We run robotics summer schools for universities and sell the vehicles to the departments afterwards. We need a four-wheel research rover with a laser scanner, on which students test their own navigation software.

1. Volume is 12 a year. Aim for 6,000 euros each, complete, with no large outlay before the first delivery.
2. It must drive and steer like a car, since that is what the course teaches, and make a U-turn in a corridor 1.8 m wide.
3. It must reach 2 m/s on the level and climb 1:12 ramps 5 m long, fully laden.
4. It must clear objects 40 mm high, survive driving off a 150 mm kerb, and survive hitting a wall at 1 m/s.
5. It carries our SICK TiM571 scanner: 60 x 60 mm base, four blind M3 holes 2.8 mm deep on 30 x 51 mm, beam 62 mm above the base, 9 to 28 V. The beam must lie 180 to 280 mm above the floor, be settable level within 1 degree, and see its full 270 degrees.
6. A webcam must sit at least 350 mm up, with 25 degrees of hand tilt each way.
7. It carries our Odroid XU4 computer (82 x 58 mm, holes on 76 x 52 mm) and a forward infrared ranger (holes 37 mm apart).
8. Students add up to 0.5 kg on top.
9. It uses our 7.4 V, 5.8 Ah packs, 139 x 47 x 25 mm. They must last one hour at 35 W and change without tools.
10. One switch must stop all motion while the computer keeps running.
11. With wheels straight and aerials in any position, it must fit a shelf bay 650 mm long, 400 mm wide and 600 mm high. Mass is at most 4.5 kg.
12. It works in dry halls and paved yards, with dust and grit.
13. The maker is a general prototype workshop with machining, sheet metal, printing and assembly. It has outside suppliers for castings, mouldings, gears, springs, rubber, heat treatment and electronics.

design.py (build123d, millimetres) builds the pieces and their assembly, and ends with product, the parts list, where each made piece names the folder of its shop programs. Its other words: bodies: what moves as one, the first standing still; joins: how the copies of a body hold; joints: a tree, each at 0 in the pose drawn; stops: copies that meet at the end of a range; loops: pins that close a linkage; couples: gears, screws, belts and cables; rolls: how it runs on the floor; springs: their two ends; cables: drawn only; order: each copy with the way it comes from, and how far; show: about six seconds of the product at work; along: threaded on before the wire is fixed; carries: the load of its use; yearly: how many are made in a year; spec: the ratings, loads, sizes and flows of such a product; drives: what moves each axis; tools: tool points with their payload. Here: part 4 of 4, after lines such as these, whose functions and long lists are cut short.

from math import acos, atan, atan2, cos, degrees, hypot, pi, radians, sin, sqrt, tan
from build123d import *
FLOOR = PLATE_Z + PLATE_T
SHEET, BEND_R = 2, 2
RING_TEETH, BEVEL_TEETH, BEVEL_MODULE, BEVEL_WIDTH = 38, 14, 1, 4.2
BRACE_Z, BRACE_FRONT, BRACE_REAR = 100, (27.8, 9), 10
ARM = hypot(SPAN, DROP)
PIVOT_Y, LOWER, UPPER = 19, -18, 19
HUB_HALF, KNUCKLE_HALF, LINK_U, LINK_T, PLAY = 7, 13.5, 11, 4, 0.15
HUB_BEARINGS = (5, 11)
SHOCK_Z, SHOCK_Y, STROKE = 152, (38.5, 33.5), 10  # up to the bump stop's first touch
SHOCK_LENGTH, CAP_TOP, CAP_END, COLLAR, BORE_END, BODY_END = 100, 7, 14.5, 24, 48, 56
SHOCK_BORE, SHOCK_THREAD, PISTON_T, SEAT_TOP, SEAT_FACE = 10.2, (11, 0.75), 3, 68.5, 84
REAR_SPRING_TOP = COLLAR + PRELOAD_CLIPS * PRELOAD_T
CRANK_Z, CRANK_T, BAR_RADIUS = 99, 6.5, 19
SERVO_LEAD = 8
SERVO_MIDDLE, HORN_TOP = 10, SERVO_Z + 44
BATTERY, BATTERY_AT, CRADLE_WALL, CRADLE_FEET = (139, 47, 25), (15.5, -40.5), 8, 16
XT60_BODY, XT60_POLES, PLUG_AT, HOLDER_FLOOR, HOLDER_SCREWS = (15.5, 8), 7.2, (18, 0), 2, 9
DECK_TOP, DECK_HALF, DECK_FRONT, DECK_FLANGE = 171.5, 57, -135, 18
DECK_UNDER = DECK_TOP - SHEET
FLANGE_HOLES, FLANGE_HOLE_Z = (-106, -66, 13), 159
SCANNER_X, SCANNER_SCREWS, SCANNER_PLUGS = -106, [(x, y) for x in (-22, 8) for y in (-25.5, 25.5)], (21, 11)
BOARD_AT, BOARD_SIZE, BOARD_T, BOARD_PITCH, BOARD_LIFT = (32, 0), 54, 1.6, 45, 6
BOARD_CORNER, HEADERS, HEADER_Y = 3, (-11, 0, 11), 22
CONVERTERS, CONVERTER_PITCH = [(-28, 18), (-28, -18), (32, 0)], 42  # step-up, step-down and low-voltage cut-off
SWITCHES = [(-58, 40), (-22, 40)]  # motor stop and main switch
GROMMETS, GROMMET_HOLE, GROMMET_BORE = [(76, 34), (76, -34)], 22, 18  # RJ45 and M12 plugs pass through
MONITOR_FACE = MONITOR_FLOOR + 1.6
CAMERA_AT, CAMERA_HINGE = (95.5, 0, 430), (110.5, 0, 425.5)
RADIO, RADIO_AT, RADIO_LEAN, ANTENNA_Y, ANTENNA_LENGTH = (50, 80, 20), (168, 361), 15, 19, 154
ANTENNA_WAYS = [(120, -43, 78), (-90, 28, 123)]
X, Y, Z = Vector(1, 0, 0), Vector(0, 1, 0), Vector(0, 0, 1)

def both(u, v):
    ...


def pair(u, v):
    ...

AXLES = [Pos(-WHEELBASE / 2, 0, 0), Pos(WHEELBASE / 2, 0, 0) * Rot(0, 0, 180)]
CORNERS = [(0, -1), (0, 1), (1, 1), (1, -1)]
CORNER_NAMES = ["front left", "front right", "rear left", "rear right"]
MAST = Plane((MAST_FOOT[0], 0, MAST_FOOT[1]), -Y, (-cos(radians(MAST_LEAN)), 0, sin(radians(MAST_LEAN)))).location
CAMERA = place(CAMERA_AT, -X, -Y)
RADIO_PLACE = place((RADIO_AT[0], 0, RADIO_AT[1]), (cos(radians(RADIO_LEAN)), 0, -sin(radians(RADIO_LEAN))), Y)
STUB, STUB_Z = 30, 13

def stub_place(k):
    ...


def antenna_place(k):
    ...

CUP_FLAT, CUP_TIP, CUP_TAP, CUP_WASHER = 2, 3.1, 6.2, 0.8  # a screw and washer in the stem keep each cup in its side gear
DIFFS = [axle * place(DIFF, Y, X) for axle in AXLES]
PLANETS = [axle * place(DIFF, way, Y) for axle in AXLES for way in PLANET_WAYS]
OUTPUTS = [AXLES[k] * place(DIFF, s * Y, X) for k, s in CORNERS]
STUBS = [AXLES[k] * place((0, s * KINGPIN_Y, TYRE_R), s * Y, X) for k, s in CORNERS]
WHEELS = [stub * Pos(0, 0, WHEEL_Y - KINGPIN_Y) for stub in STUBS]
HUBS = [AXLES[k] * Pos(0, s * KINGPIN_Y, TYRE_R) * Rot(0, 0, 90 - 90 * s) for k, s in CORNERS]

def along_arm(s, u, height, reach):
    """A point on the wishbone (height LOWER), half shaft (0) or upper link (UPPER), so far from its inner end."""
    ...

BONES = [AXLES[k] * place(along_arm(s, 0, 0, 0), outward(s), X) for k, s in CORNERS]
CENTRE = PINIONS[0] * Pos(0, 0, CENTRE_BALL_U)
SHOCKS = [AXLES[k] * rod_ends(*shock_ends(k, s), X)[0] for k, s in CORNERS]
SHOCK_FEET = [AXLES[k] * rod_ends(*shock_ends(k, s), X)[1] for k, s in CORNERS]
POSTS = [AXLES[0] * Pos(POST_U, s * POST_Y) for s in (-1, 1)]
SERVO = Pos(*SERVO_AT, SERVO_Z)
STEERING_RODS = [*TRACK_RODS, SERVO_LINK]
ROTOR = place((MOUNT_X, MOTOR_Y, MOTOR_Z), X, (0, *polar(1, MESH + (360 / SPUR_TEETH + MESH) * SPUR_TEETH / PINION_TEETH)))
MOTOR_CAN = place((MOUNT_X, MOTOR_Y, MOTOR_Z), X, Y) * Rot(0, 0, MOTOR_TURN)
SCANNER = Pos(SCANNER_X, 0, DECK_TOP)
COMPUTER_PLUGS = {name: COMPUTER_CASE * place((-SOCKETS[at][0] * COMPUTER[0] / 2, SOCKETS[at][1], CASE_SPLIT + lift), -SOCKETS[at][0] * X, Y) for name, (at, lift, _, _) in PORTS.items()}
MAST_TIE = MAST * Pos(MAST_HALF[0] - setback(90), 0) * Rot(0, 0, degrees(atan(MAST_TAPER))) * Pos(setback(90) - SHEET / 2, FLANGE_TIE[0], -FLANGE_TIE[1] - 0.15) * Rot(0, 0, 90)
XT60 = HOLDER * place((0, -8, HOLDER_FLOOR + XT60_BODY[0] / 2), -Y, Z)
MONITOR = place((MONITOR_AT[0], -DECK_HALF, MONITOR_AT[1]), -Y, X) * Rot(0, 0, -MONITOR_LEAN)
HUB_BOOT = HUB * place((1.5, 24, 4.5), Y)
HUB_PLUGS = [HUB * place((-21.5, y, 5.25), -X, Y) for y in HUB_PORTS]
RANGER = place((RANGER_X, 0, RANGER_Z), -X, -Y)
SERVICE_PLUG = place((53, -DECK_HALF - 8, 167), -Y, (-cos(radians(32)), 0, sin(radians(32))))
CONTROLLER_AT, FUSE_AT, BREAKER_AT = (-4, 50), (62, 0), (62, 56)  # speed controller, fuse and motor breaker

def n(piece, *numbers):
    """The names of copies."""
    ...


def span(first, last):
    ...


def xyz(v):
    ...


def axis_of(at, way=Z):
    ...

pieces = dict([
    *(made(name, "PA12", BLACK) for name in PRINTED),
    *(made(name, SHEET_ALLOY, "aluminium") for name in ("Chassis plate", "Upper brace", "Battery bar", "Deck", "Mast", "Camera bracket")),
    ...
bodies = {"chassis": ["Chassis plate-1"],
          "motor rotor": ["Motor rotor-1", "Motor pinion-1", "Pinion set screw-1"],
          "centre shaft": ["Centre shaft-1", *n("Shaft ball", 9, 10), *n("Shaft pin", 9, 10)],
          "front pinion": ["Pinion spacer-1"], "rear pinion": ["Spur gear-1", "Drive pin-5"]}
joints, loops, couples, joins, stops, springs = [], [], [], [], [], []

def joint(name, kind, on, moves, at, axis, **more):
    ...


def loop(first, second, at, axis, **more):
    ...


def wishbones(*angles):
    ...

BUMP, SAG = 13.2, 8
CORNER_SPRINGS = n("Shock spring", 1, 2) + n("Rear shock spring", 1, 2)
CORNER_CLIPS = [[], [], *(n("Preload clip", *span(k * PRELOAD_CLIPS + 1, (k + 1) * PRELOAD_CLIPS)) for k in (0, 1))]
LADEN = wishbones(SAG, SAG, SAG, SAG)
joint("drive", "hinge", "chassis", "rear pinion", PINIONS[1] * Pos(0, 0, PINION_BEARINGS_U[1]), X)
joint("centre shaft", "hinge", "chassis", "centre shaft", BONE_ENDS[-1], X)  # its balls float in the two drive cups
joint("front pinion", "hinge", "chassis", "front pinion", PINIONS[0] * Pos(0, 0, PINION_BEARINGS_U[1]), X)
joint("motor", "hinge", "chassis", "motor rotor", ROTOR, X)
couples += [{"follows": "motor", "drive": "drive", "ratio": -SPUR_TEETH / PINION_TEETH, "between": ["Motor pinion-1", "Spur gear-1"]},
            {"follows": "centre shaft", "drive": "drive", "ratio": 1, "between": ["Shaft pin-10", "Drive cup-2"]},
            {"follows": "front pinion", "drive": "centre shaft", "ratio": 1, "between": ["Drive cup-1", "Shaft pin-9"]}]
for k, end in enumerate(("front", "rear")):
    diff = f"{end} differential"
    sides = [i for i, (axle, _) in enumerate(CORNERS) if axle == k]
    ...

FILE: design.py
for i, ((k, s), corner) in enumerate(zip(CORNERS, CORNER_NAMES)):
    c, axle = i + 1, AXLES[k]
    arm, hub, upper, output, shaft, wheel, shock, rod = (f"{corner} {part}" for part in ("wishbone", "hub", "upper link", "output", "half shaft", "wheel", "shock", "shock rod"))
    gear, holder = f"{corner} side gear", f"{corner} knuckle" if k == 0 else hub
    lift, pin = axis_of(axle, s * X), lambda u, height, reach: axle * Pos(along_arm(s, u, height, reach))
    bodies[arm] = [f"Wishbone-{c}", f"Outer hinge pin-{c}", *n("Pin clip", 2 * c + 7, 2 * c + 8), f"Rod end ball-{c}", f"Shock screw-{2 * c}"]
    bodies[upper] = [f"Upper link-{c}"]
    bodies[hub] = [f"Hub carrier-{c}" if k == 0 else f"Rear upright-{c - 2}", f"Link screw-{2 * c}"]
    if k == 0:
        bodies[holder] = [f"Knuckle-{c}", *n("Kingpin", 2 * c - 1, 2 * c), f"Rod end ball-{4 + 2 * c}", f"Steering ball screw-{2 * c}"]
    bodies[holder] += [f"Large bearing outer ring-{c + 4}", f"Small bearing outer ring-{c + 4}"]
    bodies[gear], bodies[output] = [f"Side gear-{c}"], [f"Output cup-{c}", f"Cup O-ring-{c + 2}", f"Cup washer-{c}", f"Cup screw-{c}"]
    bodies[shaft] = [f"Half shaft-{c}", *n("Shaft ball", 2 * c - 1, 2 * c), *n("Shaft pin", 2 * c - 1, 2 * c)]
    bodies[wheel] = [*(f"{piece}-{c}" for piece in ("Stub axle", "Wheel hex", "Drive pin", "Rim", "Tyre", "Tyre foam", "Wheel washer", "Wheel nut")),
                     f"Large bearing inner ring-{c + 4}", f"Small bearing inner ring-{c + 4}"]
    bodies[shock] = [*(f"{piece}-{c}" for piece in ("Shock body", "Shock cap", "Cap O-ring", "Seal retainer", "Shock eye")), CORNER_SPRINGS[i], *CORNER_CLIPS[i], *n("Rod O-ring", 2 * c - 1, 2 * c)]
    bodies[rod] = [f"{piece}-{c}" for piece in ("Shock rod", "Shock piston", "Bump stop", "Spring seat", "Rod end")]
    joint(arm, "hinge", "chassis", arm, pin(0, LOWER, 0), lift, range=[0, BUMP], after={"steering": 0}, holds_by=[CORNER_SPRINGS[i], f"Spring seat-{c}"])
    joint(hub, "hinge", arm, hub, pin(0, LOWER, ARM), lift)
    joint(upper, "hinge", "chassis", upper, pin(LINK_U + 2, UPPER, 0), lift)
    loop(upper, hub, pin(LINK_U + 2, UPPER, ARM), lift)
    if k == 0:
        joint(f"{corner} kingpin", "hinge", hub, holder, HUBS[i], Z)
    joint(wheel, "hinge", holder, wheel, STUBS[i] * Pos(0, 0, HUB_BEARINGS[1]), Y)
    joint(gear, "hinge", f"{corner.split()[0]} differential", gear, OUTPUTS[i] * Pos(0, 0, 7), Y)
    joint(output, "hinge", "chassis", output, OUTPUTS[i] * Pos(0, 0, 12), Y)
    loop(gear, output, OUTPUTS[i] * Pos(CUP_FLAT, 0, 6), X, type="slot", along=xyz(Y))  # a flat on the cup's stem keys it to the side gear
    joint(shaft, "ball", "chassis", shaft, BONES[i], Vector(axis_of(BONES[i])) * axis_of(STUBS[i])[1])  # the ball lies in the output cup, whose centre stands still
    loop(wheel, shaft, STUBS[i], X, type="slot", along=xyz(Y))
    couples += [{"follows": f"{shaft}.turn", "drive": output, "ratio": 1, "between": [f"Shaft pin-{2 * c - 1}", f"Output cup-{c}"]},
                {"follows": wheel, "drive": f"{shaft}.turn", "ratio": 1, "between": [f"Stub axle-{c}", f"Shaft pin-{2 * c}"]}]
    joint(shock, "ball", "chassis", shock, SHOCKS[i], axis_of(SHOCKS[i]))
    joint(rod, "slide", shock, rod, SHOCKS[i] * Pos(0, 0, BODY_END), axis_of(SHOCKS[i], -Z), range=[0, STROKE])
    loop(rod, arm, SHOCK_FEET[i], X, type="ball")
    stops += [{"joint": arm, "at": 0, "between": [f"Shock piston-{c}", f"Shock body-{c}"]}, {"joint": arm, "at": BUMP, "between": [f"Bump stop-{c}", f"Shock body-{c}"]}]
    springs.append({"copy": CORNER_SPRINGS[i], "from": [shock, xyz(SHOCKS[i] * Pos(0, 0, (COLLAR, REAR_SPRING_TOP)[k]))], "to": [rod, xyz(SHOCKS[i] * Pos(0, 0, SEAT_FACE))]})
    joins += [[f"Tyre-{c}", f"Rim-{c}", "glue"], [f"Seal retainer-{c}", f"Shock body-{c}", "press"], *([clip, f"Shock body-{c}", "snap"] for clip in CORNER_CLIPS[i]),
              *([f"{size} bearing outer ring-{c + 4}", f"Knuckle-{c}" if k == 0 else f"Rear upright-{c - 2}", "press"] for size in ("Large", "Small")),
              *([f"Shaft pin-{p}", f"Half shaft-{c}", "press"] for p in (2 * c - 1, 2 * c))]

bodies.update({
    "idler bellcrank": ["Idler bellcrank-1", "Cross bar screw-1", "Rod end ball-5", "Steering ball screw-1"],
    "saver bellcrank": ["Saver bellcrank-1", "Saver sleeve-1", "Saver arm-1", "Saver spring-1", "Saver seat-1", "Saver clip-1", "Cross bar screw-2", *n("Rod end ball", 7, 9), *n("Steering ball screw", 3, 5)],
    "cross bar": ["Cross bar-1"],
    "left track rod": ["Track rod-1", *n("Rod end", 5, 6)],
    "right track rod": ["Track rod-2", *n("Rod end", 7, 8)],
    "servo link": ["Servo link-1", *n("Rod end", 9, 10)],
    "servo horn": ["Servo output-1", "Servo horn-1", "Horn screw-1", "Rod end ball-10", "Link ball screw-1"],
    "scanner mirror": ["Scanner mirror-1"], "webcam": ["Webcam-1"], "service plug": ["Service plug-1"],
    "left stub": ["Antenna stub-1"], "right stub": ["Antenna stub-2"], "left antenna": ["Antenna-1"], "right antenna": ["Antenna-2"]})
joint("steering", "hinge", "chassis", "servo horn", SERVO * Pos(0, 0, 36), Z, range=[-45, 45], after=LADEN)
for name, at in zip(("idler bellcrank", "saver bellcrank"), POSTS):
    joint(name, "hinge", "chassis", name, at * Pos(0, 0, CRANK_Z), Z)
joint("cross bar", "hinge", "idler bellcrank", "cross bar", POSTS[0] * Pos(-BAR_RADIUS, 0, CRANK_Z + CRANK_T + LINK_T / 2), Z)
loop("cross bar", "saver bellcrank", POSTS[1] * Pos(-BAR_RADIUS, 0, CRANK_Z + CRANK_T + LINK_T / 2), Z)
for name, first, second, (a, b) in zip(("left track rod", "right track rod", "servo link"), ("idler bellcrank", "saver bellcrank", "saver bellcrank"),
                                       ("front left knuckle", "front right knuckle", "servo horn"), STEERING_RODS):
    joint(name, "ball", first, name, a, (b - a).normalized())
    loop(name, second, b, Z, type="ball")
joint("scanner mirror", "hinge", "chassis", "scanner mirror", SCANNER * Pos(0, 0, 36), Z)
joint("camera tilt", "hinge", "chassis", "webcam", CAMERA_HINGE, Y, range=[-30, 30], holds_by=["Webcam clip-1", "Webcam-1"])
# An antenna swivels as far as the mast and its neighbour allow, and folds from straight to square once it is turned away from the mast.
for k, (side, swivel, away) in enumerate((("left", [-135, 45], 0), ("right", [-180, 0], -120))):
    name, stub = f"{side} antenna", f"{side} stub"
    joint(f"{name} swivel", "hinge", "chassis", stub, stub_place(k) * Pos(0, 0, -STUB), axis_of(stub_place(k)), range=swivel, holds_by=["Wireless adapter-1", f"Antenna stub-{k + 1}"])
    bent = round(Plane(RADIO_PLACE).y_dir.get_angle(Vector(ANTENNA_WAYS[k])))
    joint(name, "hinge", stub, name, antenna_place(k), axis_of(antenna_place(k), X), range=[-bent, 90 - bent], holds_by=[f"Antenna stub-{k + 1}", f"Antenna-{k + 1}"],
          **({"after": {f"{name} swivel": away}} if away else {}))
joint("service plug", "ball", "chassis", "service plug", SERVICE_PLUG * Pos(0, -7, 0), axis_of(SERVICE_PLUG, Y), slack=True)

joins += [*([f"Shaft pin-{p}", "Centre shaft-1", "press"] for p in (9, 10)), ["Drive pin-5", "Bevel pinion-2", "press"],
          ["Saver bellcrank-1", "Saver sleeve-1", "press"], ["Battery socket-1", "Plug holder-1", "glue"],
          *([f"Cradle insert-{k}", f"Battery cradle-{k}", "press"] for k in (1, 2)),  # knurled, and melted in
          # These six sit on double-sided tape, and peel off to be changed
          ["Speed controller-1", "Chassis plate-1", "glue"], ["Motor breaker-1", "Chassis plate-1", "glue"], ["Fuse holder-1", "Upper brace-1", "glue"],
          ["USB hub-1", "Deck-1", "glue"], ["Webcam clip-1", "Camera bracket-1", "glue"], ["Cell monitor-1", "Monitor holder-1", "glue"],
          ["Monitor display-1", "Cell monitor-1", "solder"],
          ["Motor stop switch-1", "Deck-1", "press"], ["Main switch-1", "Deck-1", "press"],  # they snap in by their own spring clips
          ["Cable tie-1", "Deck-1", "tie"], ["Mast tie-1", "Mast-1", "tie"], ["Twist tie-1", "Mast-1", "tie"], ["Twist tie-1", "Wireless adapter-1", "tie"],
          # Plugs are held by their sockets' springs, the network plug by its latch
          *([plug, "Computer-1", "press"] for plug in ("Network plug-1", "Uplink plug-1", "USB plug-1", "Supply plug-1")),
          ["Battery plug-1", "Battery socket-1", "press"], ["Ranger plug-1", "Infrared ranger-1", "press"], *([plug, "USB hub-1", "press"] for plug in n("Hub plug", 1, 2))]

# Order of assembly


def put(copies, way=None, travel=30, **more):
    step = {"put": [copies] if isinstance(copies, str) else copies, **more}
    return step if way is None else {**step, "from": xyz(way), "travel": travel}


def group(name, *steps):
    return {"group": name, "steps": list(steps)}


def bearing(size, k):
    return [f"{size} bearing outer ring-{k}", f"{size} bearing inner ring-{k}"]


def rod_end_unit(k):
    return [f"Rod end-{k}", f"Rod end ball-{k}"]


def shaft_steps(name, rod, first, at):
    along, cross = axis_of(at), axis_of(at, X)
    return group(name, put(rod), put(f"Shaft ball-{first}", -Vector(along), 10), put(f"Shaft ball-{first + 1}", along, 10), put(n("Shaft pin", first, first + 1), cross, 15))


def differential_steps(k):
    way, c = Vector(axis_of(DIFFS[k])), k + 1
    deep, lid = (i + 1 for s in (-1, 1) for i, corner in enumerate(CORNERS) if corner == (k, s))
    planets = span(4 * k + 1, 4 * k + 4)

    def output(i, out):
        return [put(f"Differential shim-{i}", out, 10), put(bearing("Large", i), out, 10), put(f"Output O-ring-{i}", -out), put(f"Side gear-{i}", -out), put(f"Output cup-{i}", out),
                put(f"Cup washer-{i}", -out, 15), put(f"Cup screw-{i}", -out, 15), put(f"Cup O-ring-{i + 2}", out, 12)]

    return [group(f"lid {c}", put(f"Ring gear-{c}"), *output(lid, way)),
            group(f"differential {c}", put(f"Differential case-{c}"), *output(deep, -way),
                  *(step for p in planets for step in (put(f"Planet gear-{p}", way), put(f"Planet pin-{p}", axis_of(PLANETS[p - 1]), 12))),
                  put(f"Differential gasket-{c}", way, 10), put(f"@lid {c}", way), put(n("Ring gear screw", *planets), way, 25))]


def corner_steps(i):
    (k, s), c = CORNERS[i], i + 1
    u, out, down = Vector(axis_of(AXLES[k], X)), Vector(axis_of(STUBS[i])), Vector(axis_of(SHOCKS[i]))
    shaft = shaft_steps(f"half shaft {c}", f"Half shaft-{c}", 2 * c - 1, BONES[i])
    hub = group(f"hub {c}", put(f"Knuckle-{c}" if k == 0 else f"Rear upright-{c - 2}"), put(bearing("Large", c + 4), -out), put(bearing("Small", c + 4), out),
                put(f"Stub axle-{c}", -out, 50), put(f"Drive pin-{c}", Z, 15), put(f"Wheel hex-{c}", out),
                *([put(f"Hub carrier-{c}", -out), put(f"Kingpin-{2 * c - 1}", Z, 15), put(f"Kingpin-{2 * c}", -Z, 15)] if k == 0 else []))
    plunger = group(f"plunger {c}", put(f"Shock rod-{c}"), put(f"Shock piston-{c}", -down, 10))
    shock = group(f"shock {c}", put(f"Shock body-{c}"), put(f"Rod O-ring-{2 * c - 1}", down, 10), put(f"Rod O-ring-{2 * c}", down, 10), put(f"Seal retainer-{c}", down, 10),
                  put(f"@plunger {c}", -down, 85), put(f"Cap O-ring-{c}", -down, 10), put(f"Shock cap-{c}", -down, 10),  # the O-ring goes in on the cap, after the oil
                  put([f"Shock eye-{c}", f"Shock eye ball-{c}"], -down, 10), *(put(clip, axis_of(SHOCKS[i], -X), 20) for clip in CORNER_CLIPS[i]),
                  put(f"Bump stop-{c}", down), put(CORNER_SPRINGS[i], down, 75), put(f"Spring seat-{c}", down), put(rod_end_unit(c), down, 10))
    fitting = [put(f"Wishbone-{c}", axis_of(BONES[i])), put(f"Inner hinge pin-{c}", -u, 55), put(n("Pin clip", 2 * c - 1, 2 * c), Z, 10), put(f"@half shaft {c}", out),
               put(f"@hub {c}", out, 40), put(f"Outer hinge pin-{c}", -u), put(n("Pin clip", 2 * c + 7, 2 * c + 8), Z, 8), put(f"Upper link-{c}", u, 15), put(n("Link screw", 2 * c - 1, 2 * c), u, 15),
               put(f"@shock {c}", -u), put(n("Shock screw", 2 * c - 1, 2 * c), -u, 20)]
    return [shaft, hub, plunger, shock], fitting


def axle_steps(k):
    u, c = Vector(axis_of(AXLES[k], X)), k + 1
    (aside_a, fit_a), (aside_b, fit_b) = corner_steps(2 * k), corner_steps(2 * k + 1)
    tower_side = u if k == 0 else -u
    return [*differential_steps(k), *aside_a, *aside_b, group(
        f"axle {c}", put(f"Gearbox-{c}"), put(bearing("Small", 2 * c - 1), -u), put(bearing("Small", 2 * c), u), put(n("Gearbox dowel", 2 * c - 1, 2 * c), -u, 10),
        put(f"Pinion shim-{c}", -u), put(f"Bevel pinion-{c}", -u, 55),
        *([put("Pinion spacer-1", u)] if k == 0 else [put("Drive pin-5", Z, 20), put("Spur gear-1", u)]), put(f"Drive cup-{c}", u), put(f"Cup set screw-{c}", -Z, 10), put(f"Cup O-ring-{c}", u, 12),
        put(f"@differential {c}", -u), put(f"Gearbox cover-{c}", -u), put(n("Gearbox screw", 2 * c - 1, 2 * c), -u, 35),
        put(f"Shock tower-{c}", tower_side), put(n("Tower screw", 2 * c - 1, 2 * c), tower_side, 15), *fit_a, *fit_b)]


def link_steps(k, name, rod):
    a, b = STEERING_RODS[k]
    return group(name, put(rod), put(rod_end_unit(5 + 2 * k), (a - b).normalized(), 12), put(rod_end_unit(6 + 2 * k), (b - a).normalized(), 12))


FORWARD, UP_MAST = Vector(axis_of(MAST)), Vector(axis_of(MAST, Y))
order = [
    *axle_steps(0), *axle_steps(1), shaft_steps("centre shaft", "Centre shaft-1", 9, CENTRE),
    group("motor", put(["Motor can-1", "Motor rotor-1"]), put("Motor pinion-1", X), put("Pinion set screw-1", axis_of(ROTOR, X), 8)),
    group("brace", put("Upper brace-1"), put("Plug holder-1", Z, 10), put(n("Holder screw", 1, 2), -Z, 10), put("Battery socket-1", Z, 15)),
    link_steps(0, "left track rod", "Track rod-1"), link_steps(1, "right track rod", "Track rod-2"), link_steps(2, "servo link", "Servo link-1"),
    group("saver", put("Saver sleeve-1"), put("Saver bellcrank-1", Z, 50), put("Saver arm-1", Z, 40), put("Saver spring-1", Z), put("Saver seat-1", Z, 10), put("Saver clip-1", -X, 15),
          put("@right track rod", -Z), put("Steering ball screw-3", -Z, 15)),
    group("idler", put("Idler bellcrank-1"), put("@left track rod", -Z), put("Steering ball screw-1", -Z, 15)),
    *(group(f"wheel {c}", put(f"Tyre-{c}"), put(f"Tyre foam-{c}", axis_of(WHEELS[c - 1]), 70), put(f"Rim-{c}", axis_of(WHEELS[c - 1]), 70)) for c in span(1, 4)),
    group("computer", put("Computer case-1"), put("Computer-1", FORWARD), put("Computer lid-1", FORWARD), put(n("Lid screw", *span(1, 4)), -FORWARD, 15)),
    group("mast", put("Mast-1"), put("Camera bracket-1", FORWARD), put(n("Bracket screw", 1, 2), FORWARD, 12), put(n("Nut", 1, 2), -FORWARD, 10),
          put("@computer", FORWARD), put(n("Case screw", 1, 2), -FORWARD, 15), put(["Webcam clip-1", "Webcam-1"], UP_MAST),
          put(["Wireless adapter-1", *n("Antenna stub", 1, 2), *n("Antenna", 1, 2)], -FORWARD, 120), put("Twist tie-1", in_place="tied")),
    group("monitor", put("Monitor holder-1"), put(["Cell monitor-1", "Monitor display-1"], axis_of(MONITOR, Y), 50)),
    group("deck", put("Deck-1"), put(n("Grommet", 1, 2), Z, 10), put(["Motor stop switch-1", "Main switch-1"], Z), put("@mast", -FORWARD, 70),
          put(n("Mast screw", *span(1, 4)), -FORWARD, 15), put(n("Mast nut", *span(1, 4)), FORWARD, 8), put(n("Mast wedge", 1, 2), -FORWARD, 30),
          *(put(part, way, 15) for k, inward in ((1, Y), (2, -Y)) for part, way in ((f"Ear screw-{k}", -inward), (f"Mast wedge-{k + 2}", inward), (f"Mast nut-{k + 4}", inward))),
          put("Infrared ranger-1", -X), put(n("Ranger screw", 1, 2), -X, 15), put(n("Ranger nut", 1, 2), X, 8), put("Ranger plug-1", -Z, 8),
          put(["Scanner base-1", "Scanner window-1", "Scanner mirror-1", "Scanner connector-1", *n("Hood screw", *span(1, 4))], Z), put(n("Scanner washer", *span(1, 4)), -Z, 10), put(n("Scanner screw", *span(1, 4)), -Z, 10),
          put(n("Scanner plug", 1, 2), -Z), put("@monitor", -Y), put(n("Monitor screw", 1, 2), Y, 10),
          put(n("Converter screw", *span(1, 6)), Z, 15), put(n("Converter spacer", *span(1, 6)), -Z, 12),
          put(["Step-up converter-1", "Step-down converter-1", "Low-voltage cut-off-1"], -Z), put(n("Converter nut", *span(1, 6)), -Z, 15),
          put(n("Standoff", *span(1, 4)), Z, 10), put(n("Standoff nut", *span(1, 4)), -Z, 10), put("Controller board-1", Z), put(n("Board screw", *span(1, 4)), Z, 10),
          put(["USB hub-1", "Hub lamp-1", "Hub boot-1"], -Y), put("Hub plug-1", -X, 10), put("Hub plug-2", -X, 10), put("Service plug-1", -Y)),
    put("Chassis plate-1"), put("@axle 1", Z, 60), put(n("Plate screw", *span(1, 4)), -Z, 15), put("@centre shaft", X), put("Motor mount-1", X, 40), put(n("Post screw", 3, 4), -Z, 15),
    put("@axle 2", X, 100), put(n("Plate screw", *span(5, 8)), -Z, 15),
    put("@motor", -X), put(n("Motor screw", 1, 2), X, 15),  # the motor is slid up to the spur, and its mesh is set in full view
    put("Spur cover-1", Z, 50), put(n("Plate screw", 9, 10), -Z, 15), put("@brace", Z), put(n("Front brace screw", 1, 2), Z, 12),
    put(n("Steering post", 1, 2), Z), put(n("Post screw", 1, 2), -Z, 15), put("@idler", Z, 50), put("@saver", Z, 50), put(n("Post clip", 1, 2), -X, 10),
    put(n("Steering ball screw", 2, 4), Z, 15), put("Cross bar-1", Z), put(n("Cross bar screw", 1, 2), Z, 15),
    put("Servo mount-1", Z), put(n("Plate screw", 11, 12), -Z, 15), put(["Steering servo-1", "Servo output-1"], Y, 40), put(n("Servo screw", *span(1, 4)), Z, 15),
    put("Servo horn-1", Z, 10), put("Horn screw-1", Z, 10), put("@servo link", Z), put(["Steering ball screw-5", "Link ball screw-1"], Z, 15),
    put(["Speed controller-1", "Motor breaker-1"], Z), put(n("Battery cradle", 1, 2), Z), put(n("Cradle insert", 1, 2), Z, 10), put(n("Plate screw", *span(13, 16)), -Z, 15), put("Battery-1", Z), put("Battery bar-1", Z),
    put(n("Battery bar screw", 1, 2), Z, 12), put("Battery plug-1", -Y, 12),
    put("Deck bearer-1", Z, 25), put(n("Bearer screw", 1, 2), -X, 15), put("Deck bearer-2", -X, 10), put(n("Bearer screw", 3, 4), X, 15),
    put("Tower stay-1", Z, 50), put(n("Rear brace screw", 1, 2), Z, 15), put(n("Stay screw", 1, 2), -X, 15), put("Fuse holder-1", Z),
    put("Bumper-1", -X), put(n("Plate screw", 17, 18), -Z, 15), put(n("Bumper screw", 1, 2), -X, 60),
    put("@deck", Z, 60), put(n("Deck screw", *span(1, 4)), Z, 100),
    put(["Cable tie-1", "Mast tie-1"], in_place="tied"), put(["Uplink plug-1", "USB plug-1"], -Y, 12), put(["Network plug-1", "Supply plug-1"], Y, 12),
    *(put(part, axis_of(WHEELS[c - 1]), travel) for c in span(1, 4) for part, travel in ((f"@wheel {c}", 60), (f"Wheel washer-{c}", 40), (f"Wheel nut-{c}", 40))),
]


# Rail   Source                                     Load and lead
# 7.4 V  battery, XT60, 15 A fuse, main switch      the stop switch and the low-voltage cut-off; nothing but the cell monitor draws ahead of the main switch
#        stop switch                                speed controller (60 A), then a 4 A thermal breaker, then the motor (2.6 A rated; its 9 A at stall are 2.25 times the breaker's rating, and whether it trips soon enough is to be tested)
#        low-voltage cut-off, 10 A, opens at 6.4 V  both converters (5 A)
# 6 V    speed controller, 3 A                      controller board, which hands it on with the pulses to the steering servo (2 A at stall)
# 12 V   step-up converter, 1.5 A                   scanner (0.35 A) and the service plug, by M12 leads
# 5 V    step-down converter, 5 A                   computer (4 A); by USB the controller board and the hub, and from the hub the webcam and the wireless adapter
# The scanner reports by Ethernet, the infrared ranger to the controller board, the cells to the monitor. The stop switch cuts motor and servo.
# The drive has no encoder: the rover finds its way and its speed with the scanner and the inertial sensor.
# Ranger, speed controller and servo end in keyed plugs of three different kinds (JST PH, Molex KK, JST XH).

RED, SHEATH, WHITE = "#c0281e plastic", "black rubber", "white plastic"
cables = []


def lead(d, finish, start, leaving, *rest, body="chassis"):
    """From start, leaving in a direction, through points to an end, which it reaches in the last direction."""
    points = [Vector(xyz(p)) for p in (start, *rest[:-1])]
    ways = [leaving, *((b - a).normalized() + (c - b).normalized() for a, b, c in zip(points, points[1:], points[2:])), rest[-1]]
    cables.append({"d": d, "finish": finish, "through": [["chassis" if k else body, xyz(p), xyz(Vector(way).normalized())] for k, (p, way) in enumerate(zip(points, ways))]})


def terminal(k, end, pole):
    """A screw terminal of converter k, at its front (-1) or rear (1) end."""
    return Vector(CONVERTERS[k][0] + 16 * end, CONVERTERS[k][1] + 6 + 2.5 * pole, DECK_UNDER - 9.5)


def through(k, x, y):
    """Three points on the way up through grommet k."""
    return [(GROMMETS[k][0] + x, GROMMETS[k][1] + y, DECK_UNDER + z) for z in (-5, 1, 7)]


def plug_end(name, grip):
    return COMPUTER_PLUGS[name] * Pos(0, 0, grip)


PACK_TOP, FUSE, BREAKER = FLOOR + BATTERY[2], Pos(*FUSE_AT, BRACE_Z + SHEET + 12), Pos(*BREAKER_AT, FLOOR + 12)
SPEED, BOARD = Pos(*CONTROLLER_AT, FLOOR), Pos(*BOARD_AT, DECK_TOP + BOARD_LIFT + BOARD_T)
STOP, MAIN = (Pos(*at, DECK_TOP - 17.1) for at in SWITCHES)
SCANNER_LEADS = [SCANNER * Pos(*p, -37) for p in both(*SCANNER_PLUGS)]
(PACK_MINUS, PACK_PLUS), (CAR_MINUS, CAR_PLUS) = ([XT60 * Pos(*p, z) for p in pair(XT60_POLES / 2, 0)] for z in (13, -21))
BRUSHES = [MOTOR_CAN * Pos(s * 13, 2.4, -54.5) for s in (-1, 1)]
AMBER, BLUE = "#e8b21c plastic", "#1c3f8f plastic"

lead(4, RED, (-6, -57, PACK_TOP), Z, (-16, -54, 114), (-35, -48, 129), (-49, -42, 126), (-53, -38, 114), (-42, -36, 103), (-15, -42, 104), (10, -41, 113), PACK_PLUS, Y)
lead(4, SHEATH, (12, -57, PACK_TOP), Z, (15, -51, 104.5), (18, -38, 108), PACK_MINUS, Y)
lead(3, SHEATH, (-14, -60, PACK_TOP), Z, (-28, -63, 112), (-40, -65, 128), MONITOR * Pos(-7, -24, MONITOR_FACE + 2), Z)
lead(3, RED, CAR_PLUS, Y, (26, 24, 121), (41, 19, 130), (50, 5, 127), FUSE * Pos(-10, 0), -Z)
lead(3, RED, FUSE * Pos(10, 4), Z, (64, 18, 132), (30, 44, 135), (-6, 43, 139), MAIN * Pos(3.5, 0), Z)
lead(3, RED, MAIN * Pos(-3.5, 0), -Z, (-40, 40, 140), STOP * Pos(3.5, 0), Z)
lead(3, RED, STOP * Pos(-3.5, 0), -Z, (-57, 47, 122), (-42, 56, 88), SPEED * Pos(-18, 8, 10), X)
lead(3, SHEATH, CAR_MINUS, Y, (10, 28, 110), (-18, 41, 112), (-37, 47, 94), SPEED * Pos(-18, -2, 10), X)
lead(2.5, AMBER, SPEED * Pos(18, 10, 10), X, (28, 60, 83), (35, 59, 92), (46, 57, 93), BREAKER * Pos(-10, 0), -Z)
lead(2.5, AMBER, BREAKER * Pos(10, 0), Z, (64, 54, 102), (44, 48, 112), (32, 39, 107), BRUSHES[1], -Z)
lead(2.5, BLUE, SPEED * Pos(18, 2, 10), X, (25, 51, 87), (25, 44, 104), (28, 27, 111), (31, 14, 101), BRUSHES[0], -Z)
lead(2.3, RED, MAIN * Pos(-3.5, 1.5), -Z, (-12, 50, 133), (30, 49, 129), (62, 26, 141), (68, 11, 152), (60, 8.5, 159), terminal(2, 1, 1), -X)
lead(2.3, SHEATH, CAR_MINUS * Pos(0, 1.5), Y, (30, 22, 114), (52, 15, 126), (67, -2, 139), (69, 1, 152), (60, 3.5, 159), terminal(2, 1, -1), -X)
for pole, finish in ((-1, SHEATH), (1, RED)):
    lead(2.3, finish, terminal(2, -1, pole), -X, (2 + 1.5 * pole, 15 + 2.5 * pole, 160), terminal(0, 1, pole), -X)
    run = [(3, 4, 153), (-14, -6, 147), (-46, -12, 140), (-56, -12, 150)]
    lead(2.3, finish, terminal(2, -1, pole), -X, *(Vector(p) + Y * 2.5 * pole for p in run), terminal(1, -1, pole), X)
for pole, finish in ((-1, RED), (1, SHEATH)):
    run = [(6, -17 + pole, 157), (15, -40, 148), (17, -57, 147), (18, -63, 158), (20, -59, 177), (43, -32, 205), (80, 5, 215), (94, 50, 217), (105, 61, 219)]
    lead(1.6, finish, terminal(1, 1, pole), X, *(Vector(p) + (0.8 * pole, 0, 0.5 * pole) for p in run), plug_end("supply", 20) * Pos(0.9 * pole, 0), -Y)
lead(4, SHEATH, terminal(0, -1, -1), -X, (-56, 21, 152), (-58, 20, 135), (-62, 18, 124), (-72, 15, 120), (-81.5, 12, 124.5), SCANNER_LEADS[1], Z)
lead(3, SHEATH, SERVICE_PLUG * Pos(0, -7, 0), (0.53, 0, 0.85), (67, -60, 191), (73, -43, 192), *through(1, 0, -2.5)[::-1], (68, -35, 147), (10, -6, 140), (-47, 26, 134), (-56, 28, 150), terminal(0, -1, 1), X, body="service plug")
lead(4, SHEATH, SCANNER_LEADS[0], -Z, (-80, -19, 120), (-76, -37, 122), (-81, -51, 140), (-76, -55, 148), (FLANGE_HOLES[1], -55.5, 151.2), (-48, -54.5, 144.5), (-20, -52, 147), (20, -42, 140), (58, -25, 135),
     (82, 6, 141), (81, 29, 151), *through(0, 4.5, 1), (84, 46, 200), (98, 66, 228), (112, 60, 241), plug_end("network", 14), -Y)
lead(3.5, WHITE, HUB_BOOT * Pos(0, 0, 5), Z, (93, -62, 205), (104, -60, 230), (111, -49, 243), plug_end("hub", 6), Y)
lead(3, SHEATH, plug_end("controller", 8), -Y, (119, -49, 236), (108, -51, 222), (80, -44, 203), (48, -35, 186), (8, -31, 181), (-11, -16, 183), (-8, -2, 186), BOARD * Pos(-BOARD_SIZE / 2, 0, 7), X)
lead(3.5, SHEATH, HUB_PLUGS[1] * Pos(0, 0, 26), -X, (28, -59, 145), (27, -49, 134), (45, -44, 126), (85, -51, 134), (130, -55, 138), (153, -54, 138), (163, -53, 147), MAST_TIE * Pos(0, 0, -7.9), (174, -49, 178), (200, -38, 187), (211, -24, 212), (200, -10, 250), (170, -2, 261),
     RADIO_PLACE * Pos(0, -RADIO[1], 10), axis_of(RADIO_PLACE, Y))
lead(3, SHEATH, CAMERA * Pos(10, 7, -9), X, (122, -8, 444), (146, 0, 438), (166, 10, 417), (171, 3, 392), (170, -15, 374), (173, -30, 358), (199, -34, 301), (220, -38, 258), (224, -44, 195), (185, -58, 143), (150, -61, 131), (115, -62, 126), (85, -61, 124),
     (43, -63, 117), (33, -64, 120), (30, -64, 128), (33, -63, 136), HUB_PLUGS[0] * Pos(0, 0, 26), X, body="webcam")
BOARD_PINS = [BOARD * Pos(x, HEADER_Y, 8.5) for x in HEADERS]
SERVO_RUN = [SERVO * Pos(SERVO_MIDDLE + 23, 0, SERVO_LEAD), (1, 21, 84), (7, 19, 106), (20, 28, 132), (46, 29, 144), (69, 30, 154), *through(0, -3, -3.5), (69, 28, 192), (53, 22, 200), BOARD_PINS[2]]
for core, finish in ((-1, SHEATH), (0, RED), (1, WHITE)):  # ground, 6 V and pulses
    first, *rest = (Vector(xyz(p)) + Y * 1.2 * core for p in SERVO_RUN)
    lead(1.2, finish, first, X, *rest, -Z)
lead(2, SHEATH, SPEED * Pos(14, -13.5, 19), Z, (20, 36, 112), (54, 37, 134), (72, 35, 153), *through(0, -1, 1), (71, 32, 195), (50, 26, 204), (35, 22, 199), BOARD_PINS[1], -Z)
lead(2, WHITE, RANGER * Pos(0, -15, 4), -Z, (-142, 2, 136), (-131, 7, 141), (-125, 10, 154), (-98, 24, 156), (-66, 31, 149), (-20, 33, 149), (50, 38, 151), (69, 38, 156), *through(0, -3, 4.5), (68, 36, 196), (44, 29, 208), (25, 23, 202), BOARD_PINS[0], -Z)

TURN = 360 * RING_TEETH / BEVEL_TEETH


def scene(seconds, turns, mirror, steering=0, tilt=0, springing=LADEN):
    return {"move": {"drive": turns * TURN, "scanner mirror": 360 * mirror, "steering": steering, "camera tilt": tilt, **springing}, "seconds": seconds}


show = [scene(0.4, 0, 0.5), scene(1.4, 1, 2), scene(0.7, 1, 3, 45, 20), scene(1, 1, 4, -45, -20), scene(0.6, 1, 5),
        scene(0.7, 1.25, 6, springing=wishbones(12, 2, 2, 12)), scene(0.7, 1.5, 7, springing=wishbones(2, 12, 12, 2)), scene(0.5, 1.5, 7.5, springing=wishbones(0, 0, 0, 0))]

product = {
    "name": "Four-wheel research rover with lidar",
    "yearly": 12,
    "pieces": pieces, "bodies": bodies, "joins": joins, "joints": joints, "loops": loops, "couples": couples, "stops": stops, "springs": springs, "cables": cables, "order": order, "show": show,
    "rolls": {"along": [-1, 0, 0], "wheels": [["rear left wheel", "Tyre-3"]], "driven_by": "rear left wheel"},
    "drives": [{"joint": "drive", "by": ["Motor can-1", "Motor rotor-1"], "rated": 0.11, "peak": 0.42, "speed": 8400},
               {"joint": "steering", "by": ["Steering servo-1", "Servo output-1"], "rated": 0.4, "peak": 1.2, "speed": 350},
               {"joint": "scanner mirror", "by": ["Scanner base-1", "Scanner mirror-1"], "rated": 0.002, "peak": 0.006, "speed": 5400}],
    "tools": [{"on": "Deck-1", "at": [-50, 0, DECK_TOP], "payload_kg": 0.5}],
    "carries": [{"on": ["Deck-1"], "newtons": 5}],
    "spec": {"size": [None, 315, None], "grams": 3400, "volts": 7.4, "watts": 35, "run_hours": 1},
}
